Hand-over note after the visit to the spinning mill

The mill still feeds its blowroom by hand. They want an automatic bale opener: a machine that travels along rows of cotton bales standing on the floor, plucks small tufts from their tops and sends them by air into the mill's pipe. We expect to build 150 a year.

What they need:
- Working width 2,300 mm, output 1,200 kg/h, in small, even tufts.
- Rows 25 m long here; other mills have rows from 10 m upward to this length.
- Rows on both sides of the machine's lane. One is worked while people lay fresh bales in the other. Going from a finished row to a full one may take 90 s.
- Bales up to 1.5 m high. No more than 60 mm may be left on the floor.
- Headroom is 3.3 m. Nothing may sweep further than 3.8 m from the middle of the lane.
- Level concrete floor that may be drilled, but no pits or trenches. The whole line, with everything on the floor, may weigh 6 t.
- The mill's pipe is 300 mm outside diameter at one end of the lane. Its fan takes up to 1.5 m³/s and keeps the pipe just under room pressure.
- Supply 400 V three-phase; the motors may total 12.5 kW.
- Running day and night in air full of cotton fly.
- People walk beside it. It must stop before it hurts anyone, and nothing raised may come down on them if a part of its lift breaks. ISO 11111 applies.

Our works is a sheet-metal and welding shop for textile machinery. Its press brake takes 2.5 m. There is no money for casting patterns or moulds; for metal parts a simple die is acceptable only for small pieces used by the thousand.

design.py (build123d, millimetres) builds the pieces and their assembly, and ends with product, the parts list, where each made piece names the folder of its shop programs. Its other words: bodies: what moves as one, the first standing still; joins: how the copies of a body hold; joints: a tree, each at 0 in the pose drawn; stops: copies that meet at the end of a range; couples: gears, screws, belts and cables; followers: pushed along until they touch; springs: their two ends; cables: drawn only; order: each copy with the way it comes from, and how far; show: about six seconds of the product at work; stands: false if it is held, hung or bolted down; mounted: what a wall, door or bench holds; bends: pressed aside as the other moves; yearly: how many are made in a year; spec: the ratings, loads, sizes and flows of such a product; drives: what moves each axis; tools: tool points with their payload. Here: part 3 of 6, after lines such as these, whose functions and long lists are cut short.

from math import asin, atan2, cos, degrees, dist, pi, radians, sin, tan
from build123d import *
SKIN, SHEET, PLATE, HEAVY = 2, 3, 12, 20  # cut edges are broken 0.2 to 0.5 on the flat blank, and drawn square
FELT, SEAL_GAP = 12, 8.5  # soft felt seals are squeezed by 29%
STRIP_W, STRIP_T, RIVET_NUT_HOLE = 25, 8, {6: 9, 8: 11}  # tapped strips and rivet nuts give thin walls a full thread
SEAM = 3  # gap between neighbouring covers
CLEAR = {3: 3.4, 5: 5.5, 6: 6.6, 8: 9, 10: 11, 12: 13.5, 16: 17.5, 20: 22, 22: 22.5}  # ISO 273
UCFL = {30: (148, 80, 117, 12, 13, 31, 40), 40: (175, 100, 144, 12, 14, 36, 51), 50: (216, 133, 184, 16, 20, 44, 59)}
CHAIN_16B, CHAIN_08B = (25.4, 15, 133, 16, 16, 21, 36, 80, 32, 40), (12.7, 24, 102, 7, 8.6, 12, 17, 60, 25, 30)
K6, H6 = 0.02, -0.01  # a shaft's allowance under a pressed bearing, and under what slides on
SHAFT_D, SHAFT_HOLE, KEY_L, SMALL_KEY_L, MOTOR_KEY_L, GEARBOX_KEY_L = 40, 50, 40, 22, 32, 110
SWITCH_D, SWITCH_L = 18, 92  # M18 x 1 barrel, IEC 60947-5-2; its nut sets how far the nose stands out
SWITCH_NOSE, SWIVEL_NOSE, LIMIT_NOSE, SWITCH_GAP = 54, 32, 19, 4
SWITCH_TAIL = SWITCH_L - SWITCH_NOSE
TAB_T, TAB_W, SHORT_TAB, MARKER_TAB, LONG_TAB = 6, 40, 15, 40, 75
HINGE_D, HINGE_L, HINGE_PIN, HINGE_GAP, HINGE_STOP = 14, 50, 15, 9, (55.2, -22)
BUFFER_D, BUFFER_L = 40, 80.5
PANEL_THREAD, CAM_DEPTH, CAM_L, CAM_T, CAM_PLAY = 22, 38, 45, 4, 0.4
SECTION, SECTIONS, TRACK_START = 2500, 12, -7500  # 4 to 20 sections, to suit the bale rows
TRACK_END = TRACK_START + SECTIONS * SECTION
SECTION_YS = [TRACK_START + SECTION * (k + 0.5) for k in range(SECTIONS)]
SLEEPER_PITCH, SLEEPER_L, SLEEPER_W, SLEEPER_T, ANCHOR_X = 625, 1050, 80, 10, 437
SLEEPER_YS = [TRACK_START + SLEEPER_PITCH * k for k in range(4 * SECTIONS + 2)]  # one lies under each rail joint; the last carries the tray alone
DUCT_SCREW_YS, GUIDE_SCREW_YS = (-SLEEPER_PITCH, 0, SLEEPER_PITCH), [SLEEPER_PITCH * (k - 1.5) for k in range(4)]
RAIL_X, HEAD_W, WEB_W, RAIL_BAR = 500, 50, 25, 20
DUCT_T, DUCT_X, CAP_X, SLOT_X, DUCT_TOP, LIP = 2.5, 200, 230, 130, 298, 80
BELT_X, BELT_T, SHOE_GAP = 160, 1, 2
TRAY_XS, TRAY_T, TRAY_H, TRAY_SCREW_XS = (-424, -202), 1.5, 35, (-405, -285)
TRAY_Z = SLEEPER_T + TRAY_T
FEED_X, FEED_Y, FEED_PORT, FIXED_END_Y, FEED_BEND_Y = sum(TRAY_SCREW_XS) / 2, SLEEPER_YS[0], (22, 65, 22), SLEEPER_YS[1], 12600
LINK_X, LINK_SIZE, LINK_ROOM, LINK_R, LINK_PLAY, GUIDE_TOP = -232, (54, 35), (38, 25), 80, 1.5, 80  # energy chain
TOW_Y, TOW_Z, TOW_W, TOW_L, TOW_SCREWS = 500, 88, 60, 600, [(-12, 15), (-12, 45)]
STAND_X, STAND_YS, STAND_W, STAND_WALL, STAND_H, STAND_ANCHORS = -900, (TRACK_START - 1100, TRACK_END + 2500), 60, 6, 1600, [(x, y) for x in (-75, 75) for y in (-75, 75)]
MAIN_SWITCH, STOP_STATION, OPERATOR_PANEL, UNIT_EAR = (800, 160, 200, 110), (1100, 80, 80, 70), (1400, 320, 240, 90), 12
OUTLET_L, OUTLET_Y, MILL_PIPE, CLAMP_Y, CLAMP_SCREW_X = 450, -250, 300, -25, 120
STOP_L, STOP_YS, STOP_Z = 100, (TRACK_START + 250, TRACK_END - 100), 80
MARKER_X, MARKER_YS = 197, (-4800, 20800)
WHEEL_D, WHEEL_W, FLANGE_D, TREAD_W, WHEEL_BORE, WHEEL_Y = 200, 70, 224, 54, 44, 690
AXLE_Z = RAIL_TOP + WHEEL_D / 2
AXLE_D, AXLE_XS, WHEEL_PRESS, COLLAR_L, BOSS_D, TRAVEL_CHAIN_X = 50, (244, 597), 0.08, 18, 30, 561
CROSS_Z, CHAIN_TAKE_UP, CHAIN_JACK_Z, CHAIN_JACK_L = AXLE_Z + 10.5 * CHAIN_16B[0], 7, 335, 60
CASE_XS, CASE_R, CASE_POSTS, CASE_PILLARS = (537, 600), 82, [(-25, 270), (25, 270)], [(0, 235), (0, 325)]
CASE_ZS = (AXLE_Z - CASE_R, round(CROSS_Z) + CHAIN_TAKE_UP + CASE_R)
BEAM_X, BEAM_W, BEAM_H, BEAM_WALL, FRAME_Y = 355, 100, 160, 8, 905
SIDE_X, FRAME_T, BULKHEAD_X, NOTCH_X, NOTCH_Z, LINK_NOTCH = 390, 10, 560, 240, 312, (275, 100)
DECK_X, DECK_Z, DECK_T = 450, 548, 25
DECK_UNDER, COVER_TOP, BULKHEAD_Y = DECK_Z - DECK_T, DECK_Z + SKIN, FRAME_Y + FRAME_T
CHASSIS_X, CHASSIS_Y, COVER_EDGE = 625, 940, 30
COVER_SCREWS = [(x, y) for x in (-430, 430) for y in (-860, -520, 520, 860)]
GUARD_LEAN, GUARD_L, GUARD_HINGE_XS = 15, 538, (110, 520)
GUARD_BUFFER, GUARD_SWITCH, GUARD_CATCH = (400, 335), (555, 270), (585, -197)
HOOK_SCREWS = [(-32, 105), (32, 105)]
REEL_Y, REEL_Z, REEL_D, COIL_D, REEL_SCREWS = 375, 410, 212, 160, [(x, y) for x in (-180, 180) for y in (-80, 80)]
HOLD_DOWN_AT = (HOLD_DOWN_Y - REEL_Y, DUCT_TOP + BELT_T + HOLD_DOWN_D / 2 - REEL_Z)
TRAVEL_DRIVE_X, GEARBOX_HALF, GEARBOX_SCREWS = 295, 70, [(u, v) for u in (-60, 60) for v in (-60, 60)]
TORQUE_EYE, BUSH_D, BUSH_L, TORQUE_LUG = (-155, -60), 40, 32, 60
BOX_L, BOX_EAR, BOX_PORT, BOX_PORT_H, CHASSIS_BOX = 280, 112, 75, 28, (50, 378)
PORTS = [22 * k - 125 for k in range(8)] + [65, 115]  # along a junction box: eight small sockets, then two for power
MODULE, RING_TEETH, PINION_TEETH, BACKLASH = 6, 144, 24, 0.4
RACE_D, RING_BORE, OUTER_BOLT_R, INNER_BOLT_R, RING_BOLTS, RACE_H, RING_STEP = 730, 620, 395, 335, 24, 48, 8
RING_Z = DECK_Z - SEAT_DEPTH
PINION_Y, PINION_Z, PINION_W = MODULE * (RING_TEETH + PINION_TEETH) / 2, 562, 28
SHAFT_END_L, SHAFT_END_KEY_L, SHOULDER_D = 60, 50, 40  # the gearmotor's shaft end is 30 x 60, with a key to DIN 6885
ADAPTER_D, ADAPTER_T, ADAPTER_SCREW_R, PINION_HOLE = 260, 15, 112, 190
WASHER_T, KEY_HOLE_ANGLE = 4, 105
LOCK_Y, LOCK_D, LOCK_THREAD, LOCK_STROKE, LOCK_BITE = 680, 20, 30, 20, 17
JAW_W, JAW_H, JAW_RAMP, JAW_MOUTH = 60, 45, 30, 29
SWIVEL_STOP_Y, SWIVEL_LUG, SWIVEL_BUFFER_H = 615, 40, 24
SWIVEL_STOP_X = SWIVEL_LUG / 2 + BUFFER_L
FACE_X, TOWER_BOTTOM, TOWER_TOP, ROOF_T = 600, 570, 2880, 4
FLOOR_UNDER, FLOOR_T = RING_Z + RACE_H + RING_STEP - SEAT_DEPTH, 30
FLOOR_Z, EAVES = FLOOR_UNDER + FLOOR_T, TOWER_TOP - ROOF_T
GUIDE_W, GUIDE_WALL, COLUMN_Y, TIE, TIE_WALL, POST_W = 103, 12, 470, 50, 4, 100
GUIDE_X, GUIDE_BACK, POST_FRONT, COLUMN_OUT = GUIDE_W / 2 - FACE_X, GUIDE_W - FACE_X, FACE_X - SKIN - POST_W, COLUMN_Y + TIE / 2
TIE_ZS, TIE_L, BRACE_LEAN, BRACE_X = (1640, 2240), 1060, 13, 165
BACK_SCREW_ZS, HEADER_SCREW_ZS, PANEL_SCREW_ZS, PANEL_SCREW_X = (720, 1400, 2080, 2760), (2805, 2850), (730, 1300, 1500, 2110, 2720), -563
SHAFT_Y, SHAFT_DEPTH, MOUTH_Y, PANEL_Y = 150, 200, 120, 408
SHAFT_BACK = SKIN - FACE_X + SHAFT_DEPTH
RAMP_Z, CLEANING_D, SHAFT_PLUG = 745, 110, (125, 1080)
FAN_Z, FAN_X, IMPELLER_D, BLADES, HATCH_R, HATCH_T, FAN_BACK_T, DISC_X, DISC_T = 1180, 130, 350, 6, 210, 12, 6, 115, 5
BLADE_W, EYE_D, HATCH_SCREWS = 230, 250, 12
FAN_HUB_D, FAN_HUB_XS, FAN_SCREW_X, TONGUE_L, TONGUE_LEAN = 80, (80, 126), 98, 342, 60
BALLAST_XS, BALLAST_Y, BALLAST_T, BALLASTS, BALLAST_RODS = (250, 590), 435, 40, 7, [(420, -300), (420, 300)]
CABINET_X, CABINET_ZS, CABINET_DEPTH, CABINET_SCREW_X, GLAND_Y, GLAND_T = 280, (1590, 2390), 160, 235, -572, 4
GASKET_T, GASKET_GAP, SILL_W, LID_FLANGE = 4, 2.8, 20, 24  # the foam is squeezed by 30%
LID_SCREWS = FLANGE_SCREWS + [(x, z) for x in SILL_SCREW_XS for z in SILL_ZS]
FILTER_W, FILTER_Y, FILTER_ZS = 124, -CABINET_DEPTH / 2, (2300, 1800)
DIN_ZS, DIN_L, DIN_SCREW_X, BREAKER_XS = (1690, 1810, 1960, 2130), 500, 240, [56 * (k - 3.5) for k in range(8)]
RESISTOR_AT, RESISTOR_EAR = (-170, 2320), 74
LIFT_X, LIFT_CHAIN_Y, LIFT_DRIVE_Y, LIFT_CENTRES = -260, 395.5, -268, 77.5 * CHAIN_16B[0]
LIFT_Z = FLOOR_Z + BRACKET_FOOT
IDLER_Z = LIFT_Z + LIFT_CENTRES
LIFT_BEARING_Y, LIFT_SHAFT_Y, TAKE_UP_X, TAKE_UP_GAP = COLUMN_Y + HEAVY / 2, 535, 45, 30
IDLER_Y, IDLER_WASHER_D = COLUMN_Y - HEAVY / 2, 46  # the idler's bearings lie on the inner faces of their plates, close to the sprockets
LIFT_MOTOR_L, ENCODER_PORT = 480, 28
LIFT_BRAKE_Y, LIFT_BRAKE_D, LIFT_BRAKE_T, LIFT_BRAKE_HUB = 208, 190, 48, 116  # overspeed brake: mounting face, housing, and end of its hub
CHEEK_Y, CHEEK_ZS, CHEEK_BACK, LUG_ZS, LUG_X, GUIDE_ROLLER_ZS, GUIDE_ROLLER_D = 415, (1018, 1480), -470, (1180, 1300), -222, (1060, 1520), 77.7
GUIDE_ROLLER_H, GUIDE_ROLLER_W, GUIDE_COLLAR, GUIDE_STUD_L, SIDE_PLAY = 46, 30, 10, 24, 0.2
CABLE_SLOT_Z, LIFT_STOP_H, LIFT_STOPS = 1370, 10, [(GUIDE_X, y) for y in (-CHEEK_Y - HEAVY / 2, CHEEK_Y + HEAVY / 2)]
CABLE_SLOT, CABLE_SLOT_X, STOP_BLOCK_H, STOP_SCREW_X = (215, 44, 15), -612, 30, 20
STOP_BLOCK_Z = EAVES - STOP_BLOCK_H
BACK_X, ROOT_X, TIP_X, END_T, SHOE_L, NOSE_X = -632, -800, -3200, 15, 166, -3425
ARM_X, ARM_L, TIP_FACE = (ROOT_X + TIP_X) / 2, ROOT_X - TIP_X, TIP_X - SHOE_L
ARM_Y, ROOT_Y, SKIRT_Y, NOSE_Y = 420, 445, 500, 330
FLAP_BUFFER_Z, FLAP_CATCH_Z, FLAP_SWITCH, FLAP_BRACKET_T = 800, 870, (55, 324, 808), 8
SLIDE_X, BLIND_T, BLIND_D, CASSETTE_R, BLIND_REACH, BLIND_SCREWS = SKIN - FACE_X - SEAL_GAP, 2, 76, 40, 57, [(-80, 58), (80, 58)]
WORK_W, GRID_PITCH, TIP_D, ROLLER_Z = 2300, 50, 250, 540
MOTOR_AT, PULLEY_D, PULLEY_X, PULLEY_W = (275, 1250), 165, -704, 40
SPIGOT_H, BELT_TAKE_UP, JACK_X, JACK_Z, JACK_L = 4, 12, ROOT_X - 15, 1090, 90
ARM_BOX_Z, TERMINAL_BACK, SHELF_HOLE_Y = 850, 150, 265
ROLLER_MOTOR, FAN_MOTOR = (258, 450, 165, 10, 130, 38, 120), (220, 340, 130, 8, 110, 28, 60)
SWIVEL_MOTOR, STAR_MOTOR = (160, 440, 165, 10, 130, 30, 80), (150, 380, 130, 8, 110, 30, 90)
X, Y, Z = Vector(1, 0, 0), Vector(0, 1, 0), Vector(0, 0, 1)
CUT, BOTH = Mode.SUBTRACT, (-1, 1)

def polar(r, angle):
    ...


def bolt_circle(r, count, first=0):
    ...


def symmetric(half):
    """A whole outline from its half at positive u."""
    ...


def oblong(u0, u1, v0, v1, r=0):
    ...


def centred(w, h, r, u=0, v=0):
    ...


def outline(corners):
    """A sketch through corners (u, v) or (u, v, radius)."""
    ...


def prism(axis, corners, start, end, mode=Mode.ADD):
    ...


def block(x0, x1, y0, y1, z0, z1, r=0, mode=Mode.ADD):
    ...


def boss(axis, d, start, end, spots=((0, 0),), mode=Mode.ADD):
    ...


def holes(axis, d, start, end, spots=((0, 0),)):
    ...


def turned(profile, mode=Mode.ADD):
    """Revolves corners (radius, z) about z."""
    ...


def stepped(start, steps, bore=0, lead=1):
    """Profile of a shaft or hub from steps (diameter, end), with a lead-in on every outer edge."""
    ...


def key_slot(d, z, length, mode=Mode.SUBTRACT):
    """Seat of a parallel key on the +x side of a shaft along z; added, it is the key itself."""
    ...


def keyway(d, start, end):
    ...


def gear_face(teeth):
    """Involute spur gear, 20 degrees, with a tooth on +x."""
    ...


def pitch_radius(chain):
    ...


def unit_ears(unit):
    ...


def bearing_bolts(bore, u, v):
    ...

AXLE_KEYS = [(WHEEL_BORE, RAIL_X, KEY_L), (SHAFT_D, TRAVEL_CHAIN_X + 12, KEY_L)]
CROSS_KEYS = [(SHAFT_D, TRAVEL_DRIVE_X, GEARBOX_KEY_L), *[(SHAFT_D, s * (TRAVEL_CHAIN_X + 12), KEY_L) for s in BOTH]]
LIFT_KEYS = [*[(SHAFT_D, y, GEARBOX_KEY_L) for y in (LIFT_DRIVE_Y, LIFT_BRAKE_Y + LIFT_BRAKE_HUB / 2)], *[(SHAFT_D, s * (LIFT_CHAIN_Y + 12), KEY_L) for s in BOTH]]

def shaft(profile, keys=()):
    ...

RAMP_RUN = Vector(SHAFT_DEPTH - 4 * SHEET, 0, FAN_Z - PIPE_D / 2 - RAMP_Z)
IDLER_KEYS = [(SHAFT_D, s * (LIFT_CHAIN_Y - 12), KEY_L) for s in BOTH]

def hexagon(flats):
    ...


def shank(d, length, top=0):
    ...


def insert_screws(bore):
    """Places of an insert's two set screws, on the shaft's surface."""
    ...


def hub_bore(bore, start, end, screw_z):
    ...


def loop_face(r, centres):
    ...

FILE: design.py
def make_chain(chain, centres):
    """Endless roller chain over two like sprockets; its links are one band that stands still, with the rollers cut back to clear the teeth"""
    pitch, _, tip_d, tooth, roller, height, width = chain[:7]
    r = pitch_radius(chain)
    with BuildPart() as p:
        extrude(loop_face(r + height / 2, centres), amount=width / 2, both=True)
        extrude(loop_face(r - height / 2, centres), amount=width / 2, both=True, mode=CUT)
        extrude(loop_face(tip_d / 2 + 0.05, centres), amount=tooth / 2 + 0.4, both=True, mode=CUT)
        with Locations(*[(s * r, k * pitch) for s in BOTH for k in range(1, round(centres / pitch - 0.25))]):
            Box(2 * height, pitch - roller, tooth, mode=CUT)
    return p.part


def vee(z, depth):
    """Section of an SPA belt or groove."""
    r, narrow = PULLEY_D / 2, 6.4 - depth * tan(radians(19))
    return [(r, z - 6.4), (r, z + 6.4), (r - depth, z + narrow), (r - depth, z - narrow)]


def make_pulley():
    with BuildPart() as p:
        turned(stepped(-PULLEY_W / 2, [(PULLEY_D, PULLEY_W / 2), (70, 60)]))
        for z in VEE_ZS:
            turned(vee(z, 14), CUT)
        hub_bore(38, -PULLEY_W / 2, 60, 42)
    return p.part


VEE_ZS, BELT_CENTRES = (-7.5, 7.5), dist((0, ROLLER_Z), MOTOR_AT)


def make_v_belt():
    with BuildPart() as p:
        for place in (Pos(0, 0), Pos(0, BELT_CENTRES) * Rot(0, 0, 180)):
            section = place * (Plane.XZ * outline(vee(0, 10)))
            extrude(section, amount=BELT_CENTRES, dir=place.y_axis.direction)
            revolve(section, Axis(place.position, -Z), 180)
    return p.part


def make_bevel_gearmotor(half, motor_d, length, open_rotor=False, box_side=-1):
    """Hollow shaft along z; the motor with its brake, encoder and fan cowl lies along y, with its terminal box on either side."""
    r = motor_d / 2
    with BuildPart() as p:
        block(-half, half, -half, 110, -GEARBOX_HALF, GEARBOX_HALF, r=20)
        prism("y", finned(r), 110, length - 130)
        boss("y", motor_d, length - 130, length)
        block(-50, 50, 170, 285, box_side * (r + 45), box_side * (r - 25), r=8)
        boss("y", 22, 285, 305, [(0, box_side * (r + 22))])
        boss("y", 15, 285, 305, [(box_side * ENCODER_PORT, box_side * (r + 22))])
        holes("z", 60.1, -GEARBOX_HALF, GEARBOX_HALF)
        holes("z", 140, 15, 40)
        holes("z", 12, -GEARBOX_HALF, 24 - GEARBOX_HALF, GEARBOX_SCREWS)
        if open_rotor:
            holes("y", 24.1, 0, length - 20)
            holes("y", 91, 160, 300)
    return p.part


def make_hollow_shaft():
    with BuildPart() as p:
        turned(stepped(-GEARBOX_HALF, [(60, 15.05), (136, 39.95), (60, GEARBOX_HALF)], SHAFT_D))
        keyway(SHAFT_D, -GEARBOX_HALF, GEARBOX_HALF)
    return p.part


def make_lift_rotor():
    return shaft(stepped(31, [(24, 160.05), (90, 299.95), (24, LIFT_MOTOR_L - 21)]))


def make_lift_brake():
    """Housing of the overspeed brake; z = 0 is its mounting face."""
    with BuildPart() as p:
        boss("z", LIFT_BRAKE_D, 0, LIFT_BRAKE_T)
        holes("z", 60.1, 0, LIFT_BRAKE_T)
        holes("z", 124, 10, 38)
        holes("z", CLEAR[12], 0, LIFT_BRAKE_T, bearing_bolts(SHAFT_D, 0, 0))
    return p.part


def make_lift_brake_rotor():
    with BuildPart() as p:
        turned(stepped(1, [(60, 10.05), (120, 37.95), (60, LIFT_BRAKE_HUB)], SHAFT_D))
        keyway(SHAFT_D, 1, LIFT_BRAKE_HUB)
    return p.part


def finned(r):
    return [polar(radius, 15 * k + a) for k in range(24) for radius, a in ((r - 13, -3), (r - 1, -1.5), (r - 1, 1.5), (r - 13, 3))]


def make_flange_motor(motor, encoder=False):
    """Flange face on z = 0, then gear stage or end shield, finned stator, brake and fan cowl."""
    d, length, circle, bolt, spigot, shaft_d, _ = motor
    r = d / 2
    with BuildPart() as p:
        turned(stepped(-80, [(d - 16, -22), (circle + 30, 0), (spigot, SPIGOT_H)]))
        prism("z", finned(r), 110 - length, -80)
        turned([(0, -length), (r, -length, 20), (r, 110 - length), (0, 110 - length)])
        prism("x", oblong(-50, 50, -TERMINAL_BACK - 55, 55 - TERMINAL_BACK, 8), r - 25, r + 45)
        boss("x", 24, r + 45, r + 60, [(0, -TERMINAL_BACK)])
        if encoder:
            boss("x", 15, r + 45, r + 60, [(0, -TERMINAL_BACK - ENCODER_PORT)])
        holes("z", shaft_d + 0.1, 40 - length, SPIGOT_H)
        holes("z", d / 2 + 1, 130 - length, -100)
        holes("z", bolt, -20, 0, bolt_circle(circle / 2, 4, 45))
    return p.part


def make_motor_shaft(motor):
    d, length, _, _, _, shaft_d, shaft_l = motor
    key_l = max(MOTOR_KEY_L, shaft_l - 50)
    with BuildPart() as p:
        turned(stepped(41 - length, [(shaft_d, 130.05 - length), (d / 2, -100.05), (shaft_d, shaft_l)]))
        key_slot(shaft_d, shaft_l - 3 - key_l / 2, key_l, Mode.ADD)
        holes("z", 10, shaft_l - 25, shaft_l)
    return p.part


def make_swivel_gearmotor_shaft():
    d, length, _, _, _, shaft_d, shaft_l = SWIVEL_MOTOR
    with BuildPart() as p:
        turned(stepped(41 - length, [(shaft_d, 130.05 - length), (d / 2, -100.05), (shaft_d, SPIGOT_H + 2), (SHOULDER_D, shaft_l - SHAFT_END_L), (shaft_d + H6, shaft_l)]))
        key_slot(shaft_d, shaft_l - SHAFT_END_L / 2, SHAFT_END_KEY_L, Mode.ADD)
        holes("z", 10, shaft_l - 25, shaft_l)
    return p.part


def race(grow):
    r, z = RACE_D / 2, (RACE_H + RING_STEP) / 2
    return [(r - 2, z - 14 - grow), (r + 12 + grow, z), (r - 2, z + 14 + grow)]


def make_slewing_outer_ring():
    with BuildPart() as p:
        extrude(gear_face(RING_TEETH), amount=RACE_H, dir=Z)
        holes("z", RACE_D + 2, 0, RACE_H)
        turned(race(0.1), CUT)
        holes("z", CLEAR[16], 0, RACE_H, bolt_circle(OUTER_BOLT_R, RING_BOLTS))
        holes("z", 26, RACE_H - 17, RACE_H, bolt_circle(OUTER_BOLT_R, RING_BOLTS))
    return p.part


def make_slewing_inner_ring():
    top = RACE_H + RING_STEP
    with BuildPart() as p:
        turned(oblong(RING_BORE / 2, RACE_D / 2 - 1, RING_STEP, top))
        turned(race(0))
        holes("z", 16, top - 32, top, bolt_circle(INNER_BOLT_R, RING_BOLTS))
    return p.part


def make_guide_roller_stud():
    """Its end carries the side thrust roller."""
    seat = GUIDE_COLLAR + GUIDE_ROLLER_W
    return shaft(stepped(-GUIDE_STUD_L, [(24, 0), (48, GUIDE_COLLAR), (40, seat), (50, seat + 3), (25, GUIDE_ROLLER_H)]))


def make_guide_roller():
    return shaft(stepped(GUIDE_COLLAR + 0.05, [(GUIDE_ROLLER_D, GUIDE_COLLAR + GUIDE_ROLLER_W - 0.05)], 40.05))


def make_belt_reel_frame():
    """The reel's axis lies along x; two arms carry the hold-down roller."""
    half, reach, (y, z) = BELT_X + SHEET, DECK_UNDER - REEL_Z, HOLD_DOWN_AT
    with BuildPart() as p:
        block(-192, 192, -95, 95, reach - 4, reach)
        for s in BOTH:
            prism("x", [(-60, reach), (y - 16, z + 10, 8), (y - 16, z - 14, 8), (y + 16, z - 14, 8), (24, -14, 8), (24, reach)], s * (half + 0.1), s * (half + 5))
        boss("x", 16, -half - 5, half + 5, [(0, 0), HOLD_DOWN_AT])
        holes("z", CLEAR[8], reach - 4, reach, REEL_SCREWS)
    return p.part


def make_belt_reel_drum():
    """Spool whose coil grows from 90 to 209 between its flanges; it is drawn half wound"""
    with BuildPart() as p:
        boss("x", COIL_D, -BELT_X, BELT_X)
        for s in BOTH:
            boss("x", REEL_D, s * BELT_X, s * (BELT_X + SHEET))
        holes("x", 16.1, -BELT_X - SHEET, BELT_X + SHEET)
    return p.part


def make_blind_reel_frame():
    """Cassette with its axis along x and its foot toward +z; a lip holds the blind on the shaft at any size of the coil."""
    half, r, out = SHAFT_Y - 1.9, CASSETTE_R, CASSETTE_R + SHEET
    with BuildPart() as p:
        prism("x", [(-19, BLIND_REACH), (-19, r), (-30, r), (0.5 - r, -10), (0.5 - r, -23), (-32, -23), (-32, -out), (out, -out, 20), (out, BLIND_REACH)], -half - 5, half + 5)
        prism("x", [(-out, -r), (r, -r, 17), (r, BLIND_REACH - 4), (-out, BLIND_REACH - 4)], -half, half, CUT)
        block(-half, half, 0.5 - r, -34, -23, -19)
        block(-95, 95, r, 68, BLIND_REACH - 4, BLIND_REACH)
        boss("x", 16, -half, half)
        holes("z", CLEAR[6], BLIND_REACH - 4, BLIND_REACH, BLIND_SCREWS)
    return p.part


def make_reel_drum(half, d):
    """A plain roller, or a blind's drum at its fullest."""
    with BuildPart() as p:
        boss("x", d, -half, half)
        holes("x", 16.1, -half, half)
    return p.part


def make_lock_solenoid():
    with BuildPart() as p:
        turned(stepped(-HEAVY, [(LOCK_THREAD, 0), (60, 115), (16, 130)]))
        holes("z", LOCK_D + 0.1, -HEAVY, 20)
        holes("z", 30.1, 20, 70 + LOCK_STROKE)
    return p.part


def make_lock_bolt():
    return shaft(stepped(DECK_Z + JAW_H - LOCK_BITE - FLOOR_Z, [(LOCK_D, 20), (30, 70)], lead=3))


# ---------------------------------------------------------------- bought fittings
def make_hinge_half(pin, hand):
    """Lift-off hinge on the plane y = 0: the pin's leaf lies at +x, the socket's at -x."""
    way, axis = (-hand if pin else hand), [(0, HINGE_D / 2 + 0.5)]
    with BuildPart() as p:
        boss("z", HINGE_D, 0, way * HINGE_L, axis)
        block(0, 20 if pin else -20, 0, SKIN, 0, way * HINGE_L)
        if pin:
            boss("z", 8, 0, hand * HINGE_PIN, axis)
        else:
            holes("z", 8.1, 0, hand * (HINGE_PIN + 1), axis)
    return p.part


def make_rubber_spring():
    r = BUFFER_D / 2
    with BuildPart() as p:
        turned([*shank(8, 8), (r, 0), (r, 16), (r - 5, 24), (r, 32), (r, 42), (r - 5, 50), (r - 5, BUFFER_L, 14.9), (0, BUFFER_L)])
    return p.part


def make_lift_stop():
    return shaft(stepped(-8, [(8, 0), (30, LIFT_STOP_H)], lead=0.6))


def make_panel_button(length, head_d=50, head_h=6):
    """Latch, ultrasonic sensor or stop button for a 22.5 mm panel hole."""
    with BuildPart() as p:
        turned([*shank(PANEL_THREAD, length), (head_d / 2, 0), (head_d / 2, head_h, 4), (13, head_h), (13, head_h - 3), (0, head_h - 3)])
    return p.part


def make_latch():
    with BuildPart() as p:
        add(make_panel_button(20))
        holes("z", 12.1, -20, 6)
        holes("z", 18.1, -10, -4)
    return p.part


def make_latch_spindle():
    """A square at each end, for the key and for the tongue."""
    end = 0.2 - CAM_DEPTH - CAM_T
    with BuildPart() as p:
        turned(stepped(-CAM_DEPTH, [(12, -9.95), (18, -4.05), (12, 3)], lead=0.3))
        block(-4, 4, -4, 4, end, 6)
        holes("z", 6, end, end + 12)
    return p.part


def make_latch_cam():
    with BuildPart() as p:
        prism("x", symmetric([(10, -CAM_DEPTH - CAM_T), (10, -CAM_DEPTH - 2), (5, -CAM_DEPTH)]), -10, CAM_L)
        block(-4.05, 4.05, -4.05, 4.05, -CAM_DEPTH - CAM_T, -CAM_DEPTH, mode=CUT)
    return p.part


def make_beacon():
    """x is up, z out of the door."""
    with BuildPart() as p:
        turned([*shank(PANEL_THREAD, 16), (0, 0)])
        prism("x", [(-20, 0), (20, 0), (20, 40), (-20, 40)], -18, 14)
        boss("x", 58, -20, 20, [(0, 40)])
        boss("x", 52, 20, 85, [(0, 40)])
        boss("x", 36, 85, 105, [(0, 40)])
    return p.part


def make_grip():
    with BuildPart() as p:
        block(-60, 60, -25, 25, 0, SKIN, r=5)
        prism("x", symmetric([(19.8, 0), (19.8, -SKIN), (20.5, -SKIN), (18, -18)]), -54.8, 54.8)
        block(-52, 52, -17, 17, -16, SKIN, r=4, mode=CUT)
    return p.part


def make_marker():
    with BuildPart() as p:
        block(-22, 22, -60, 60, 0, 6, r=6)
    return p.part


# ---------------------------------------------------------------- bought electrics
def make_proximity_switch(nose=SWITCH_NOSE):
    with BuildPart() as p:
        turned(stepped(-nose, [(SWITCH_D, SWITCH_L - nose - 14), (12, SWITCH_L - nose)]))
        prism("z", hexagon(24), 0, 4)
    return p.part


def make_light_barrier():
    with BuildPart() as p:
        turned(stepped(-END_T - 2, [(SWITCH_D, SWITCH_TAIL)]))
        prism("z", hexagon(24), 0, 4)
        boss("x", 10, 0, 20, [(0, BOX_PORT_H)])
    return p.part


def make_reflector():
    return shaft(stepped(-12, [(6, 0), (28, 6)], lead=0.6))

def make_junction_box():
    """Ten keyed sockets on each long side; it is screwed on through two wells."""
    with BuildPart() as p:
        block(-BOX_L / 2, BOX_L / 2, -60, 60, 0, 2 * BOX_PORT_H, r=4)
        boss("y", 15, -BOX_PORT, BOX_PORT, [(x, BOX_PORT_H) for x in PORTS[:8]])
        boss("y", 42, -BOX_PORT, BOX_PORT, [(x, BOX_PORT_H) for x in PORTS[8:]])
        holes("z", CLEAR[6], 0, SHEET, symmetric([(BOX_EAR, 0)]))
        holes("z", 16, SHEET, 2 * BOX_PORT_H, symmetric([(BOX_EAR, 0)]))
    return p.part


def make_feed_box():
    ear, (x, y, z) = TRAY_SCREW_XS[1] - FEED_X, FEED_PORT
    with BuildPart() as p:
        block(-45, 45, -45, 45, 0, 45, r=5)
        block(-ear - 10, ear + 10, -15, 15, 0, SHEET, r=4)
        boss("y", 36, -y, y, [(x, z)])
        boss("y", 24, -y, y, [(-x, z)])
        holes("z", CLEAR[8], 0, SHEET, symmetric([(ear, 0)]))
    return p.part


def chain_links(start, end, z):
    prism("y", centred(*LINK_SIZE, 2, 0, z), start, end)
    prism("y", centred(*LINK_ROOM, 0, 0, z), start, end, CUT)


def make_energy_chain():
    """Fixed end and the length that always lies in the trough; from there to the moving end the chain is drawn by its two cables"""
    ear = TRAY_SCREW_XS[1] - LINK_X
    with BuildPart() as p:
        chain_links(-25, FEED_BEND_Y + TRAVEL_RANGE[0] / 2 - FIXED_END_Y, LINK_SIZE[1] / 2)
        block(ear - 12, 0, -15, 15, 0, SHEET, r=4)
        holes("z", CLEAR[8], 0, SHEET, [(ear, 0)])
    return p.part


def make_chain_moving_end():
    """End bracket and the first links, which hang under the tow arm."""
    with BuildPart() as p:
        chain_links(0, TOW_L, -SHEET - LINK_SIZE[1] / 2)
        block(-20, 20, 0, TOW_W, -SHEET, 0)
        holes("z", 6, -STRIP_T, 0, TOW_SCREWS)
    return p.part


def make_stand_unit(unit, knob_d, screen=False):
    """Enclosure with two ears and its knob; the panel has a screen over three buttons."""
    _, w, h, depth = unit
    with BuildPart() as p:
        prism("z", centred(w, h, 8), 0, depth)
        prism("z", centred(30, h + 4 * UNIT_EAR, 4), 0, SHEET)
        holes("z", CLEAR[6], 0, SHEET, unit_ears(unit))
        boss("z", knob_d, depth, depth + knob_d / 2, [(x, 35 - h / 2) for x in (-70, 0, 70)] if screen else [(0, 0)])
        if screen:
            prism("z", centred(w - 100, h - 100, 4, 0, 25), depth - 2, depth, CUT)
    return p.part


def make_braking_resistor():
    with BuildPart() as p:
        block(-62, 62, -30, 30, 0, 40, r=3)
        block(-RESISTOR_EAR - 8, RESISTOR_EAR + 8, -20, 20, 0, SKIN, r=3)
        holes("z", CLEAR[5], 0, SKIN, symmetric([(RESISTOR_EAR, 0)]))
    return p.part


def make_lid_gasket():
    x, (z0, z1) = CABINET_X - LID_FLANGE, CABINET_ZS
    with BuildPart() as p:
        prism("y", oblong(-x - SILL_W, x + SILL_W, z0, z1, 3), 0, GASKET_T)
        prism("y", oblong(-x, x, z0 + SILL_W, z1 - SILL_W), 0, GASKET_T, CUT)
        holes("y", CLEAR[5], 0, GASKET_T, LID_SCREWS)
    return p.part


def make_cable_gland(d, cable_d):
    with BuildPart() as p:
        turned(stepped(-9, [(d, 0), (d + 3, 28)], cable_d + 0.5))
        prism("z", hexagon(d + 4), 0, 6)
        holes("z", cable_d + 0.5, 0, 6)
    return p.part


def make_cable_clamp(d):
    with BuildPart() as p:
        block(-17, 17, -15, 15, 0, BOX_PORT_H + 16, r=3)
        holes("y", d, -15, 15, [(0, BOX_PORT_H)])
    return p.part


def make_grommet(d, t):
    return shaft(stepped(-2, [(d + 3, 0), (d, t), (d + 3, t + 2)], d - 6, lead=0.5))


def make_plug(d, t):
    return shaft(stepped(-2, [(d + 2, 0), (d, t), (d + 6, t + 2)], lead=0.5))


def make_slot_grommet(w, h, r, t):
    with BuildPart() as p:
        prism("z", centred(w, h, r), 0, t)
        for z in (-2, t):
            prism("z", centred(w + 3, h + 3, r + 1.5), z, z + 2)
        prism("z", centred(w - 6, h - 6, r - 3), -2, t + 2, CUT)
    return p.part


def make_filter(depth):
    """Louvred housing with its mat, for a cut-out of 124 x 124; the deep one holds the fan."""
    half = FILTER_W / 2 - 0.2
    with BuildPart() as p:
        block(-74, 74, -74, 74, 0, 8, r=5)
        prism("x", symmetric([(half, 0), (half, -SKIN), (half + 0.7, -SKIN), (half - 1, -14), (half - 1, -depth)]), -half, half)
        block(3 - half, half - 3, 3 - half, half - 3, -depth, 5, r=4, mode=CUT)
        for y in range(-48, 49, 12):
            block(-55, 55, y - 4, y + 4, 5, 8, mode=CUT)
    return p.part


def make_din_rail():
    """Top-hat rail TH 35 x 7.5, EN 60715."""
    with BuildPart() as p:
        prism("x", symmetric([(13.5, 0), (13.5, 6.5), (17.5, 6.5), (17.5, 7.5), (12.5, 7.5), (12.5, 1)]), -DIN_L / 2, DIN_L / 2)
        holes("z", CLEAR[5], 0, 1, symmetric([(DIN_SCREW_X, 0)]))
    return p.part


def make_rail_device(width, height, depth):
    """Clips on the top-hat rail; its terminals lie on the two shoulders."""
    h = height / 2
    with BuildPart() as p:
        prism("x", symmetric([(17.6, 7.5), (17.6, 6.4), (17, 6.4), (17.6, 3), (19, 3), (19, 22), (20.5, 22), (20.5, 7.5), (h, 7.5), (h, depth - 14), (h - 14, depth - 14), (h - 14, depth)]), -width / 2, width / 2)
        poles = max(width // 18, 1)
        holes("z", 6, depth - 19, depth - 14, [(width * ((k + 0.5) / poles - 0.5), s * (h - 7)) for k in range(poles) for s in BOTH])
    return p.part


# ---------------------------------------------------------------- where the copies stand
GREEN, DARK_GREEN, RED, GREY, BLUE, BLACK = "#86b896 paint", "#3f6a42 paint", "#b02a20 paint", "#8f9192 paint", "#1e2e3e paint", "#1c1e1d paint"
ZINC, BRIGHT, MOTOR_GREY = "zinc steel", "steel", "#56626c paint"
S235, S355, DC01, DX51D, C45 = "mild steel S235", "structural steel S355", "steel DC01", "galvanised steel DX51D", "steel C45"
WEAR_STEEL, STAINLESS = "wear steel 450 HB", "stainless steel 304"
PIECES, COPIES = {}, {}


def aim(point, z, x=None):
    return Plane(origin=point, z_dir=z, x_dir=x).location


def on(body, *places):
    return [(body, place) for place in places or [Pos()]]


def at(name, *offsets, body=None):
    """Places that go with every copy of another piece."""
    return [(body or own, place * offset) for own, place in COPIES[name] for offset in offsets or [Pos()]]


def made(name, material, finish, copies, **more):
    PIECES[name], COPIES[name] = {"folder": name.lower().replace(" ", "_").replace("-", "_"), "material": material, "finish": finish, **more}, copies


def bought(name, what, copies, finish=None, grams=None, **more):
    PIECES[name], COPIES[name] = {"bought": what, **({"finish": finish, "grams": grams} if finish else {}), **more}, copies


def places(name):
    return [place for _, place in COPIES[name]]


def thread(male, d, start, end, pitch=None):
    return {"male": male, "d": d, "pitch": pitch or {6: 1, 8: 1.25, 10: 1.5, 12: 1.75, 16: 2}[d], "from": list(start), "to": list(end)}


def stud(d, length, pitch=None):
    return [thread(True, d, (0, 0, 0), (0, 0, -length), pitch)]


def tapped(d, spots, start, end, pitch=None):
    return [thread(False, d, (*spot, start), (*spot, end), pitch) for spot in spots]


def flange_bearings(name, bore, body, seats, screw_l, washer=0, locked=False, what=None):
    """seats: the turning body and the place on the mounting face; a locked insert slides on and has two set screws."""
    (size, housing, insert), (_, _, _, bolt, foot, _, _) = {30: ("206", 585, 315), 40: ("208", 1040, 560), 50: ("X10", 2800, 850)}[bore], UCFL[bore]
    what = what or f"flange ball bearing unit UCFL{size}, sealed"
    threads = {"threads": [thread(False, 8, (spot * Pos(0, 0, 4.75)).position, spot.position) for spot in insert_screws(bore)]} if locked else {}
    bought(f"{name} bearing", what, on(body, *[place for _, place in seats]), MOTOR_GREY, housing)
    bought(f"{name} bearing insert", what, seats, BRIGHT, insert, **threads)
    bought(f"{name} bearing screw", f"ISO4017 M{bolt}x{screw_l}", at(f"{name} bearing", *[Pos(x, y, foot + washer) for x, y in bearing_bolts(bore, 0, 0)]))
    if washer:
        bought(f"{name} bearing washer", f"ISO7089 M{bolt}", at(f"{name} bearing screw", Pos(0, 0, -washer)))
    if locked:
        bought(f"{name} bearing set screw", "ISO4026 M8x8", at(f"{name} bearing insert", *[spot * Pos(0, 0, 8) for spot in insert_screws(bore)]))


def keyed_wheels(name, what, bore, screw_z, hub_d, grams, copies):
    bought(name, what, copies, "blackened steel", grams, threads=[thread(False, 8, (0, hub_d / 2, screw_z), (0, bore / 2, screw_z))])
    bought(f"{name} set screw", "ISO4026 M8x12", at(name, aim((0, bore / 2 + 12, screw_z), Y)))


def sprockets(name, chain, copies):
    keyed_wheels(name, f"sprocket {round(chain[0] / 25.4 * 16):02d}B-1, {chain[1]} teeth, bore {chain[9]}", chain[9], chain[8] - 10, chain[7], round(chain[0] ** 2 * 3.3), copies)


def flange_motor(name, what, motor, kilos, body, turning, place, plate, screw_l, phase=0):
    spots = bolt_circle(motor[2] / 2, 4, 45)
    bought(name, what, on(body, place), MOTOR_GREY, kilos * 780, threads=tapped(motor[3], spots, 0, -20))
    bought(f"{name} shaft", what, on(turning, place * Rot(0, 0, phase)), BRIGHT, kilos * 220, threads=tapped(10, [(0, 0)], motor[6], motor[6] - 25))
    bought(f"{name} screw", f"ISO4762 M{motor[3]}x{screw_l}", at(name, *[Pos(x, y, plate) for x, y in spots]))


def hinges(name, fixed, leaves):
    """leaves: the body that hangs on it, its place, and its hand."""
    for hand, word in ((1, "right"), (-1, "left")):
        what, own = f"weld-on lift-off hinge 14 x 100, {word} hand", [(body, place) for body, place, h in leaves if h == hand]
        bought(f"{name} hinge pin {word}", what, on(fixed, *[place for _, place in own]), DARK_GREEN if fixed == "chassis" else GREEN, 75, material=S235)
        bought(f"{name} hinge socket {word}", what, own, DARK_GREEN if fixed == "chassis" else GREEN, 65, material=S235)


def switches(name, copies, nose=SWITCH_NOSE, safe=False):
    kind = "two channels, fail-safe to PL d, closed while it sees metal" if safe else "changeover"
    bought(name, f"inductive proximity switch M18 x 1, range 8, 24 V, {kind}, with M12 plug", copies, "nickel", 70, threads=stud(SWITCH_D, nose, 1))


def rivet_nuts(name, d, copies):
    bought(name, f"knurled flush rivet nut M{d}", copies, ZINC, d - 2, threads=tapped(d, [(0, 0)], 0, -8 - d))


def grommets(name, size, copies):
    bought(name, f"rubber grommet {size}", copies, "black rubber", 20, material="rubber EPDM")


def rubber_springs(name, copies):
    bought(name, "hollow rubber spring 40 x 80, 8 N/mm, M8 stud", copies, "black rubber", 90, material="rubber NR", threads=stud(8, 8))


def buffers(name, copies):
    bought(name, "solid rubber buffer 40 x 80, 70 Shore, M8 stud", copies, "black rubber", 110, material="rubber NR", threads=stud(8, 8))


def panel_nuts(name, part, gap=0):
    bought(name, "panel nut M22 x 1.5", at(part, Pos(0, 0, -SKIN - 6 - gap)), "nickel", 12, threads=tapped(PANEL_THREAD, [(0, 0)], 0, 6, 1.5))


def latches(name, copies):
    what, end = "quarter-turn latch M22 with detents, square drive", -CAM_DEPTH - CAM_T
    bought(name, what, copies, "#a3202a plastic", 50, threads=stud(PANEL_THREAD, 20, 1.5))
    bought(f"{name} spindle", what, [(f"{name.lower()} {k + 1}", place) for k, (_, place) in enumerate(copies)], ZINC, 40, threads=tapped(6, [(0, 0)], end + 0.2, end + 12))
    panel_nuts(f"{name} nut", name)
    bought(f"{name} cam", "latch tongue 45, square 8", at(f"{name} spindle"), ZINC, 30)
    bought(f"{name} screw", "ISO7380 M6x10", at(f"{name} spindle", aim((0, 0, end), -Z)))


ENDS = (Rot(0, 0, 180), Rot(0, 0, 0))
DOORS, COVERS = {-1: "left door", 1: "right door"}, {-1: "left cover", 1: "right cover"}

# Track
made("Sleeper", S235, GREY, on("track", *[Pos(0, y) for y in SLEEPER_YS]))
made("Stand foot", S235, GREY, on("track", Pos(STAND_X, STAND_YS[0]), Pos(0, STAND_YS[1]) * ENDS[0]))
bought("Floor anchor", "concrete screw anchor 12 x 100", at("Sleeper", *[Pos(s * ANCHOR_X, 0, SLEEPER_T) for s in BOTH]) + at("Stand foot", *[Pos(*spot, SLEEPER_T) for spot in STAND_ANCHORS]), ZINC, 35)
made("Rail web", S355, BLACK, on("track", *[Pos(s * RAIL_X, y, SLEEPER_T) for y in SECTION_YS for s in BOTH]))
made("Rail head", S355, BLACK, at("Rail web", Pos(0, 0, RAIL_BAR)))
made("Duct trough", DX51D, ZINC, on("track", *[Pos(0, y) for y in SECTION_YS]))
made("Duct cap", DX51D, ZINC, at("Duct trough", *[Pos(0, 0, DUCT_TOP) * end for end in ENDS]))
bought("Duct screw", "ISO7380 M8x12", at("Duct trough", *[Pos(0, y, SLEEPER_T + DUCT_T) for y in DUCT_SCREW_YS]))
made("Cable tray", DX51D, ZINC, on("track", *[Pos(0, y + SLEEPER_PITCH / 2, SLEEPER_T) for y in SLEEPER_YS[::2]]))
made("Chain guide", DX51D, ZINC, at("Duct trough", Pos(0, 1.5 * SLEEPER_PITCH, TRAY_Z)))
bought("Tray screw", "ISO7380 M8x12", at("Chain guide", *[Pos(TRAY_SCREW_XS[1], y, TRAY_T) for y in GUIDE_SCREW_YS]))
bought("Feed box", "supply connector box 400 V 32 A with bus and stop circuit", on("track", Pos(FEED_X, FEED_Y, TRAY_Z)), "#2b2d2e plastic", 600)
bought("Feed box screw", "ISO7380 M8x14", on("track", *[Pos(x, FEED_Y, TRAY_Z + SHEET) for x in TRAY_SCREW_XS]))
bought("Energy chain", "gliding energy chain 54 x 35, radius 80, 31.3 m, with fixed end bracket", on("track", Pos(LINK_X, FIXED_END_Y, TRAY_Z)), "#1c1e1d plastic", 25000, material="PA6-GF30")
bought("Fixed end screw", "ISO7380 M8x14", on("track", Pos(TRAY_SCREW_XS[1], FIXED_END_Y, TRAY_Z + SHEET)))
made("Control stand", S235, GREY, at("Stand foot"))
STAND_UNITS = {"Main switch": (MAIN_SWITCH, "enclosed main switch, 4-pole 400 V 40 A, padlockable", "#e0b81c plastic", 900, 1),
               "Stop station": (STOP_STATION, "enclosed emergency stop button, two normally closed contacts", "#c0281e plastic", 200, 2),
               "Operator panel": (OPERATOR_PANEL, "operator panel 24 V with touch screen, start, stop and reset buttons and area guard terminals", "#c8cac6 plastic", 2600, 1)}
for unit, (sizes, what, colour, grams, count) in STAND_UNITS.items():
    bought(unit, what, at("Control stand", aim((0, -STAND_W / 2, sizes[0]), -Y, X))[:count], colour, grams, material="PC V0")
bought("Stand screw", "ISO7380 M6x12", [copy for unit, (sizes, *_) in STAND_UNITS.items() for copy in at(unit, *[Pos(*ear, SHEET) for ear in unit_ears(sizes)])])
made("Outlet wrap", DC01, GREY, on("track", Pos(0, TRACK_START)))
made("Outlet top", DC01, GREY, at("Outlet wrap"))
made("Outlet cheek", DC01, GREY, at("Outlet wrap", *[Pos(s * (DUCT_X - DUCT_T / 2), 0) for s in BOTH]))
made("Outlet stub", S235, GREY, at("Outlet wrap", Pos(0, OUTLET_Y, DUCT_TOP)))
made("Duct end", DX51D, ZINC, on("track", Pos(0, TRACK_END) * ENDS[0]))
for belt, end in (("Near belt", "Outlet wrap"), ("Far belt", "Duct end")):
    bought(belt, "coated polyester belting 320 x 1, stiff across, by the metre", at(end, Pos(0, 0, DUCT_TOP)), "#85878b plastic", 0.38 * abs(places(end)[0].position.Y), material="fabric")
made("Belt clamp", S235, ZINC, at("Near belt", Pos(0, CLAMP_Y, BELT_T)) + at("Far belt", Pos(0, CLAMP_Y, BELT_T)))
bought("Belt clamp screw", "ISO7380 M6x16", at("Belt clamp", *[Pos(s * CLAMP_SCREW_X, 0, TAB_T) for s in BOTH]))
made("Clamp strip", S235, GREY, at("Belt clamp", aim((0, 0, -BELT_T - DUCT_T), X, -Y)))
made("End stop", S235, GREY, on("track", *[Pos(s * RAIL_X, y, STOP_Z) * end for y, end in zip(STOP_YS, ENDS[::-1]) for s in BOTH]))
buffers("End buffer", at("End stop", aim((0, 0, 0), Y)))
bought("Marker", "steel-cased holding magnet 120 x 44 x 6", on("track", *[Pos(MARKER_X, y, DUCT_TOP) for y in MARKER_YS]), ZINC, 220)

# Chassis frame
made("Wheel beam", S355, DARK_GREEN, on("chassis", *[Pos(s * BEAM_X, 0, AXLE_Z) for s in BOTH]))
made("Bearing boss", S355, DARK_GREEN, at("Wheel beam", *[aim((0, *spot), X) for s in BOTH for spot in bearing_bolts(AXLE_D, s * WHEEL_Y, 0)]))
made("Chassis side", S235, DARK_GREEN, on("chassis", Pos(-SIDE_X, 0), Pos(SIDE_X - PLATE, 0)))
made("Bulkhead", S235, DARK_GREEN, on("chassis", *[end * Pos(0, FRAME_Y) for end in ENDS]))
made("Deck", S235, DARK_GREEN, on("chassis", Pos(0, 0, DECK_UNDER)))
made("Inlet shoe", S235, DARK_GREEN, on("chassis", Pos(0, 0, DUCT_TOP + SHOE_GAP)))
made("Inlet pipe", S235, DARK_GREEN, at("Inlet shoe", Pos(0, 0, SHEET)))
made("Swivel seal", "felt", "grey felt", on("chassis", Pos(0, 0, FLOOR_UNDER - SEAL_GAP)))
made("Seal flange", S235, DARK_GREEN, at("Swivel seal", Pos(0, 0, -TAB_T)))
made("Rail hook", S355, BLACK, at("Bulkhead", Pos(-RAIL_X, FRAME_T + PLATE) * ENDS[0], Pos(RAIL_X, FRAME_T)))
bought("Hook screw", "ISO4762 M12x40", at("Bulkhead", *[aim((s * RAIL_X + x, FRAME_T + PLATE, z), Y) for s in BOTH for x, z in HOOK_SCREWS]))
bought("Hook nut", "ISO7040 M12", at("Hook screw", aim((0, 0, -PLATE - FRAME_T), -Z)))
made("Deck cover", DC01, DARK_GREEN, on("chassis", Pos(0, 0, COVER_TOP)))
bought("Deck screw", "ISO7380 M8x16", at("Deck cover", *[Pos(*spot) for spot in COVER_SCREWS]))
made("Lock jaw", S355, DARK_GREEN, on("chassis", *[Pos(0, s * LOCK_Y, DECK_Z) for s in BOTH]))
made("Swivel stop", S235, DARK_GREEN, on("chassis", *[Pos(SWIVEL_STOP_X, s * SWIVEL_STOP_Y, DECK_Z) for s in BOTH]))
buffers("Swivel buffer", at("Swivel stop", aim((0, 0, SWIVEL_BUFFER_H), -X)))
made("Tow arm", S235, DARK_GREEN, on("chassis", Pos(LINK_X, TOW_Y, TOW_Z)))
bought("Chain moving end", "moving end bracket with 0.6 m of energy chain 54 x 35", at("Tow arm"), "#1c1e1d plastic", 550, material="PA6-GF30", threads=tapped(6, TOW_SCREWS, 0, -STRIP_T))
bought("Tow screw", "ISO7380 M6x16", at("Tow arm", *[Pos(*spot, STRIP_T) for spot in TOW_SCREWS]))

# Collision guards
GUARDS = [(f"guard {2 * k + j + 1}", end * Pos(0, CHASSIS_Y, COVER_TOP) * Rot(GUARD_LEAN, 0, 0), s) for k, end in enumerate(ENDS) for j, s in enumerate(BOTH)]
made("Guard right", DC01, DARK_GREEN, [(body, place) for body, place, s in GUARDS if s > 0])
made("Guard left", DC01, DARK_GREEN, [(body, place) for body, place, s in GUARDS if s < 0])
hinges("Guard", "chassis", [(body, place * aim((s * x, 0, -COVER_EDGE - SEAM / 2), -X, Z), -s) for body, place, s in GUARDS for x in GUARD_HINGE_XS])
FLAPS = [(f"flap {k + 1}", Pos(ARM_X, 0) * end, s) for k, (end, s) in enumerate(zip(ENDS, BOTH))]
made("Guard catch", S235, DARK_GREEN, [(body, place * aim((s * GUARD_CATCH[0], 0, GUARD_CATCH[1]), s * Z, s * X)) for body, place, s in GUARDS]
     + [(body, place * aim((-s * 65, ARM_Y, FLAP_CATCH_Z), -s * Z, -s * X)) for body, place, s in FLAPS])
rubber_springs("Guard spring", at("Bulkhead", *[aim((s * GUARD_BUFFER[0], FRAME_T, GUARD_BUFFER[1]), Y) for s in BOTH]))

# Travel drive
WHEELS = [(f"wheel {2 * k + j + 1}", aim((0, y, AXLE_Z), s * X, -Z)) for k, y in enumerate((-WHEEL_Y, WHEEL_Y)) for j, s in enumerate(BOTH)]
CROSS_ENDS = [aim((0, -WHEEL_Y, CROSS_Z), s * X, -Z) for s in BOTH]
made("Axle", C45, BRIGHT, WHEELS)
made("Wheel", "alloy steel 42CrMo4", "blackened steel", at("Axle", Pos(0, 0, RAIL_X)))
bought("Wheel key", "parallel key DIN 6885 A 12x8x40", at("Axle", Pos((WHEEL_BORE - SHAFT_D) / 2, 0, RAIL_X)), BRIGHT, 28)
bought("Collar", "shaft collar DIN 705 A 40", at("Wheel", Pos(0, 0, WHEEL_W / 2)), ZINC, 250, threads=[thread(False, 10, (0, 31.5, COLLAR_L / 2), (0, SHAFT_D / 2, COLLAR_L / 2))])
bought("Collar set screw", "ISO4026 M10x16", at("Collar", aim((0, SHAFT_D / 2 + 16, COLLAR_L / 2), Y)))
flange_bearings("Wheel", AXLE_D, "chassis", at("Axle", *[aim((0, 0, BEAM_X + s * BEAM_W / 2), s * Z, Y) for s in BOTH]), 40,
                what="two-bolt flange unit with sealed spherical roller bearing 22210, C 100 kN")
made("Cross shaft", C45, BRIGHT, on("cross shaft", CROSS_ENDS[1]))
bought("Travel key", "parallel key DIN 6885 A 12x8x40", at("Axle", Pos(0, 0, AXLE_KEYS[1][1]))[:2] + at("Cross shaft", *[Pos(0, 0, z) for _, z, _ in CROSS_KEYS[1:]]), BRIGHT, 28)
flange_bearings("Cross", SHAFT_D, "chassis", on("cross shaft", *[end * aim((0, 0, SIDE_X), Z, Y) for end in CROSS_ENDS]), 40, 2.5, locked=True)
made("Nut plate", S355, ZINC, at("Cross bearing", Pos(0, 0, -PLATE)))
sprockets("Travel sprocket", CHAIN_16B, at("Axle", Pos(0, 0, TRAVEL_CHAIN_X))[:2] + on("cross shaft", *[end * Pos(0, 0, TRAVEL_CHAIN_X) for end in CROSS_ENDS]))
bought("Travel chain", "roller chain 16B-1, 36 links", on("chassis", *[aim((s * TRAVEL_CHAIN_X, -WHEEL_Y, AXLE_Z), X, Y) for s in BOTH]), "blackened steel", 2400)
made("Case back", DC01, BLACK, on("chassis", *[Pos(0, -WHEEL_Y) * end * Pos(CASE_XS[0], 0) for end in ENDS]))
made("Case lid", DC01, BLACK, at("Case back", Pos(CASE_XS[1] - CASE_XS[0], 0)))
made("Case wall", DC01, BLACK, at("Case lid", *[Pos(0, 0, sum(CASE_ZS) / 2) * Rot(a, 0, 0) for a in (180, 0)]))
made("Case pillar", S235, BLACK, at("Case lid", *[aim((0, *spot), X) for spot in CASE_PILLARS]))
bought("Case screw", "ISO7380 M6x12", at("Case back", *[aim((SKIN, *spot), X) for spot in CASE_POSTS]))
bought("Case lid screw", "ISO7380 M6x12", at("Case pillar", Pos(0, 0, SKIN)))
TRAVEL_DRIVE, GEARBOX_THREADS = "bevel gearbox 58:1 with brake motor 400 V 0.75 kW and encoder, hollow shaft 40", tapped(12, GEARBOX_SCREWS, -GEARBOX_HALF, 24 - GEARBOX_HALF)
bought("Travel gearmotor", TRAVEL_DRIVE, at("Cross shaft", Pos(0, 0, TRAVEL_DRIVE_X), body="chassis"), MOTOR_GREY, 29000, threads=GEARBOX_THREADS)
bought("Travel hollow shaft", TRAVEL_DRIVE, at("Travel gearmotor", body="cross shaft"), BRIGHT, 4000)

# Swivel
SLEWING_RING = "four-point ball slewing ring 876 x 620 x 56, 144 teeth module 6, lip sealed"
bought("Slewing outer ring", SLEWING_RING, on("chassis", Pos(0, 0, RING_Z)), "blackened steel", 52000, material="alloy steel 42CrMo4")
bought("Slewing inner ring", SLEWING_RING, on("tower", Pos(0, 0, RING_Z)), BRIGHT, 42000, threads=tapped(16, bolt_circle(INNER_BOLT_R, RING_BOLTS), RACE_H + RING_STEP, RACE_H + RING_STEP - 32))
bought("Ring bolt", "ISO4762 M16x50", at("Slewing outer ring", *[Pos(x, y, RACE_H - 17) for x, y in bolt_circle(OUTER_BOLT_R, RING_BOLTS)]))
bought("Tower bolt", "countersunk socket screw M16 x 55, 10.9", on("tower", *[Pos(x, y, FLOOR_Z) for x, y in bolt_circle(INNER_BOLT_R, RING_BOLTS)]), "blackened steel", 85, threads=[thread(True, 16, (0, 0, -9), (0, 0, -55))])
made("Motor adapter", S235, ZINC, on("tower", Pos(0, PINION_Y, FLOOR_Z)))
bought("Adapter screw", "ISO4762 M10x35", at("Motor adapter", *[Pos(x, y, ADAPTER_T) for x, y in bolt_circle(ADAPTER_SCREW_R, 4, 45)]))
flange_motor("Swivel gearmotor", "helical gearbox 115:1 with brake motor 400 V 0.37 kW and encoder", SWIVEL_MOTOR, 22, "tower", "pinion",
             aim((0, PINION_Y, FLOOR_Z + ADAPTER_T), -Z, X), ADAPTER_T, 30, -180 / PINION_TEETH)
made("Pinion", C45, BRIGHT, on("pinion", Pos(0, PINION_Y, PINION_Z) * Rot(0, 0, 180 / PINION_TEETH)))
made("Pinion washer", S235, ZINC, at("Pinion", Pos(0, 0, -WASHER_T)))
bought("Pinion screw", "ISO7380 M10x20", at("Pinion washer", aim((0, 0, 0), -Z)))
LOCK = "solenoid locking bolt 24 V 30 W, bolt 20, stroke 20, spring applied, with locked and free contacts"
bought("Lock solenoid", LOCK, on("tower", Pos(0, -LOCK_Y, FLOOR_Z)), ZINC, 1700, threads=stud(LOCK_THREAD, HEAVY, 1.5))
bought("Lock bolt", LOCK, at("Lock solenoid", body="lock bolt"), BRIGHT, 400)

# Tower frame
made("Tower floor", S235, BLACK, on("tower", Pos(0, 0, FLOOR_UNDER)))
made("Swivel lug", S235, BLACK, at("Tower floor", Pos(0, -SWIVEL_STOP_Y)))
made("Guide right", S355, BLACK, on("tower", Pos(GUIDE_X, COLUMN_OUT)))
made("Guide left", S355, BLACK, on("tower", Pos(GUIDE_X, -COLUMN_OUT)))
made("Stop block", S235, BLACK, on("tower", *[aim((GUIDE_X, s * (COLUMN_OUT - GUIDE_WALL), STOP_BLOCK_Z), Z, s * X) for s in BOTH]))
bought("Stop block screw", "ISO4762 M10x25", at("Stop block", *[aim((s * STOP_SCREW_X, GUIDE_WALL, STOP_BLOCK_H / 2), Y) for s in BOTH]))
made("Post", S235, BLACK, on("tower", *[Pos(POST_FRONT + POST_W / 2, s * COLUMN_Y) for s in BOTH]))
made("Top tie", S235, BLACK, on("tower", *[Pos(0, s * COLUMN_Y, EAVES - TIE / 2) for s in BOTH]))
made("Tie sleeve", S235, BLACK, at("Top tie", *[Pos(LIFT_X + s * TAKE_UP_X, 0, -TIE / 2) for s in BOTH]))
made("Side tie", S235, BLACK, on("tower", *[end * Pos(0, COLUMN_Y + TIE, z) for end in ENDS for z in TIE_ZS]))
made("Back tie", S235, BLACK, on("tower", Pos(POST_FRONT + POST_W / 2, 0, EAVES - TIE / 2)))
made("Brace", S235, BLACK, on("tower", *[Pos(BRACE_X, s * COLUMN_Y, (FLOOR_Z + EAVES - TIE) / 2) * Rot(0, -BRACE_LEAN, 0) for s in BOTH]))
made("Suction shaft", DC01, BLUE, on("tower", Pos(SKIN - FACE_X, 0)))
made("Shaft ramp", DC01, BLUE, at("Suction shaft", aim((2 * SHEET, 0, RAMP_Z), RAMP_RUN.cross(Y), RAMP_RUN)))
made("Panel strip", S235, BLUE, on("tower", *[aim((PANEL_SCREW_X, s * SHAFT_Y, 0), Z, s * X) for s in BOTH]))
made("Ballast plate", S235, BLACK, on("tower", *[Pos(0, 0, FLOOR_Z + k * BALLAST_T) for k in range(BALLASTS)]))
bought("Ballast bolt", "ISO4762 M20x300", on("tower", *[Pos(x, y, FLOOR_Z + BALLASTS * BALLAST_T) for x, y in BALLAST_RODS]))

# Fan
made("Scroll wrap", DC01, BLACK, on("tower", Pos(0, 0, FAN_Z)))
made("Scroll front", S235, BLACK, at("Scroll wrap", Pos(-FAN_X - FAN_BACK_T, 0)))
made("Scroll back", S235, BLACK, at("Scroll wrap", Pos(FAN_X, 0)))
made("Scroll tongue", DC01, BLACK, on("tower", Pos(0, -FAN_X - 4, FLOOR_Z) * Rot(TONGUE_LEAN, 0, 0)))
made("Fan inlet", S235, BLACK, on("tower", aim((SHAFT_BACK, 0, FAN_Z), X)))
made("Fan hatch", S235, GREY, at("Scroll back", Pos(FAN_BACK_T, 0)))
bought("Hatch screw", "ISO4762 M6x18", at("Fan hatch", *[aim((HATCH_T, y, z), X) for y, z in bolt_circle(HATCH_R, HATCH_SCREWS)]))
flange_motor("Fan motor", "three-phase motor IEC 112 B14, 400 V 4 kW 2890 rpm", FAN_MOTOR, 36, "tower", "impeller", aim((FAN_X + FAN_BACK_T + HATCH_T, 0, FAN_Z), -X, -Y), HATCH_T, 25)
made("Fan hub", S355, GREY, on("impeller", aim((0, 0, FAN_Z), X, -Y)))
bought("Fan set screw", "ISO4026 M8x12", at("Fan hub", aim((0, FAN_MOTOR[5] / 2 + 12, FAN_SCREW_X), Y)))
made("Fan disc", S355, GREY, at("Fan hub", Pos(0, 0, DISC_X)))
made("Fan blade", S355, GREY, on("impeller", *[Pos(DISC_X, 0, FAN_Z) * Rot(360 * k / BLADES, 0, 0) for k in range(BLADES)]))
made("Fan shroud", S355, GREY, at("Fan disc", Pos(0, 0, -BLADE_W - DISC_T)))

# Lift drive
LIFT_DRIVE = "bevel gearbox 180:1, 820 N m, with brake motor 400 V 1.5 kW and multi-turn encoder, hollow shaft 40"
made("Lift shaft", C45, BRIGHT, on("lift shaft", aim((LIFT_X, 0, LIFT_Z), Y, X)))
made("Idler shaft", C45, BRIGHT, on("idler shaft", aim((LIFT_X, 0, IDLER_Z), Y, X)))
made("Idler washer", S235, ZINC, at("Idler shaft", *[aim((0, 0, s * IDLER_Y), s * Z, X) for s in BOTH]))
bought("Idler screw with thread lock", "ISO4762 M12x25", at("Idler washer", Pos(0, 0, TAB_T)))
bought("Lift key", "parallel key DIN 6885 A 12x8x40", at("Lift shaft", *[Pos(0, 0, y) for _, y, _ in LIFT_KEYS[2:]]) + at("Idler shaft", *[Pos(0, 0, y) for _, y, _ in IDLER_KEYS]), BRIGHT, 28)
bought("Gearbox key", "parallel key DIN 6885 A 12x8x110", at("Cross shaft", Pos(0, 0, TRAVEL_DRIVE_X)) + at("Lift shaft", *[Pos(0, 0, y) for _, y, _ in LIFT_KEYS[:2]]), BRIGHT, 80)
sprockets("Lift sprocket", CHAIN_16B, at("Lift shaft", *[aim((0, 0, s * LIFT_CHAIN_Y), s * Z, X) for s in BOTH]) + at("Idler shaft", *[aim((0, 0, s * LIFT_CHAIN_Y), -s * Z, X) for s in BOTH]))
flange_bearings("Lift", SHAFT_D, "tower", at("Lift shaft", *[aim((0, 0, s * LIFT_BEARING_Y), s * Z, X) for s in BOTH])
                + at("Idler shaft", *[aim((0, 0, s * IDLER_Y), -s * Z, X) for s in BOTH]), 30, 2.5, locked=True)
made("Shaft bracket", S235, BLACK, on("tower", *[aim((LIFT_X, s * LIFT_BEARING_Y, LIFT_Z), s * Y, -s * X) for s in BOTH], aim((LIFT_X, LIFT_BRAKE_Y, LIFT_Z), Y, -X)))  # the third holds the overspeed brake
made("Take-up plate", S235, BLACK, on("tower", *[aim((LIFT_X, s * LIFT_BEARING_Y, IDLER_Z), s * Y, s * X) for s in BOTH]))
bought("Draw screw", "ISO4017 M12x110", at("Tie sleeve", Pos(0, 0, TIE)))
bought("Draw nut", "ISO4032 M12", at("Draw screw", Pos(0, 0, -TIE - 10.8)))
bought("Lift chain", "roller chain 16B-1, 170 links", on("tower", *[aim((LIFT_X, s * LIFT_CHAIN_Y, LIFT_Z), -Y, X) for s in BOTH]), "blackened steel", 11700)
# The torque arm lies on the side of the chains' taut runs, so it draws the shaft down against their pull
bought("Lift gearmotor", LIFT_DRIVE, on("tower", aim((LIFT_X, LIFT_DRIVE_Y, LIFT_Z), Y, -X)), MOTOR_GREY, 44000, threads=GEARBOX_THREADS)
bought("Lift hollow shaft", LIFT_DRIVE, at("Lift shaft", Pos(0, 0, LIFT_DRIVE_Y)), BRIGHT, 4000)
bought("Lift rotor", LIFT_DRIVE, on("lift rotor", Pos(LIFT_X, LIFT_DRIVE_Y, LIFT_Z)), BRIGHT, 6000)
# Holds the arm if the gearbox fails, when the taut chains keep the pawls off their racks
LIFT_BRAKE = "overspeed brake for a horizontal shaft, sealed, bore 40, bites within 30 degrees above 20 rpm, slips at 1000 N m"
bought("Lift brake", LIFT_BRAKE, on("tower", aim((LIFT_X, LIFT_BRAKE_Y, LIFT_Z), Y, X)), MOTOR_GREY, 7400)
bought("Lift brake rotor", LIFT_BRAKE, at("Lift shaft", Pos(0, 0, LIFT_BRAKE_Y)), BRIGHT, 3200)
bought("Lift brake screw", "ISO4762 M12x60", at("Lift brake", *[Pos(x, y, LIFT_BRAKE_T) for x, y in bearing_bolts(SHAFT_D, 0, 0)]))
made("Torque bracket", S235, BLACK, at("Travel gearmotor", Pos(0, 0, -GEARBOX_HALF - PLATE) * Rot(0, 0, 90)) + at("Lift gearmotor", Pos(0, 0, -GEARBOX_HALF - PLATE)))
bought("Gearbox screw", "ISO4762 M12x30", at("Torque bracket", *[aim((u, v, 0), -Z) for u, v in GEARBOX_SCREWS]))
bought("Torque bush", "bonded torque-arm bush 16 x 40 x 32, steel sleeves", at("Torque bracket", Pos(*TORQUE_EYE, PLATE / 2)), ZINC, 130)
bought("Torque bolt", "ISO4762 M16x50", at("Torque bush", Pos(0, 0, BUSH_L / 2)))
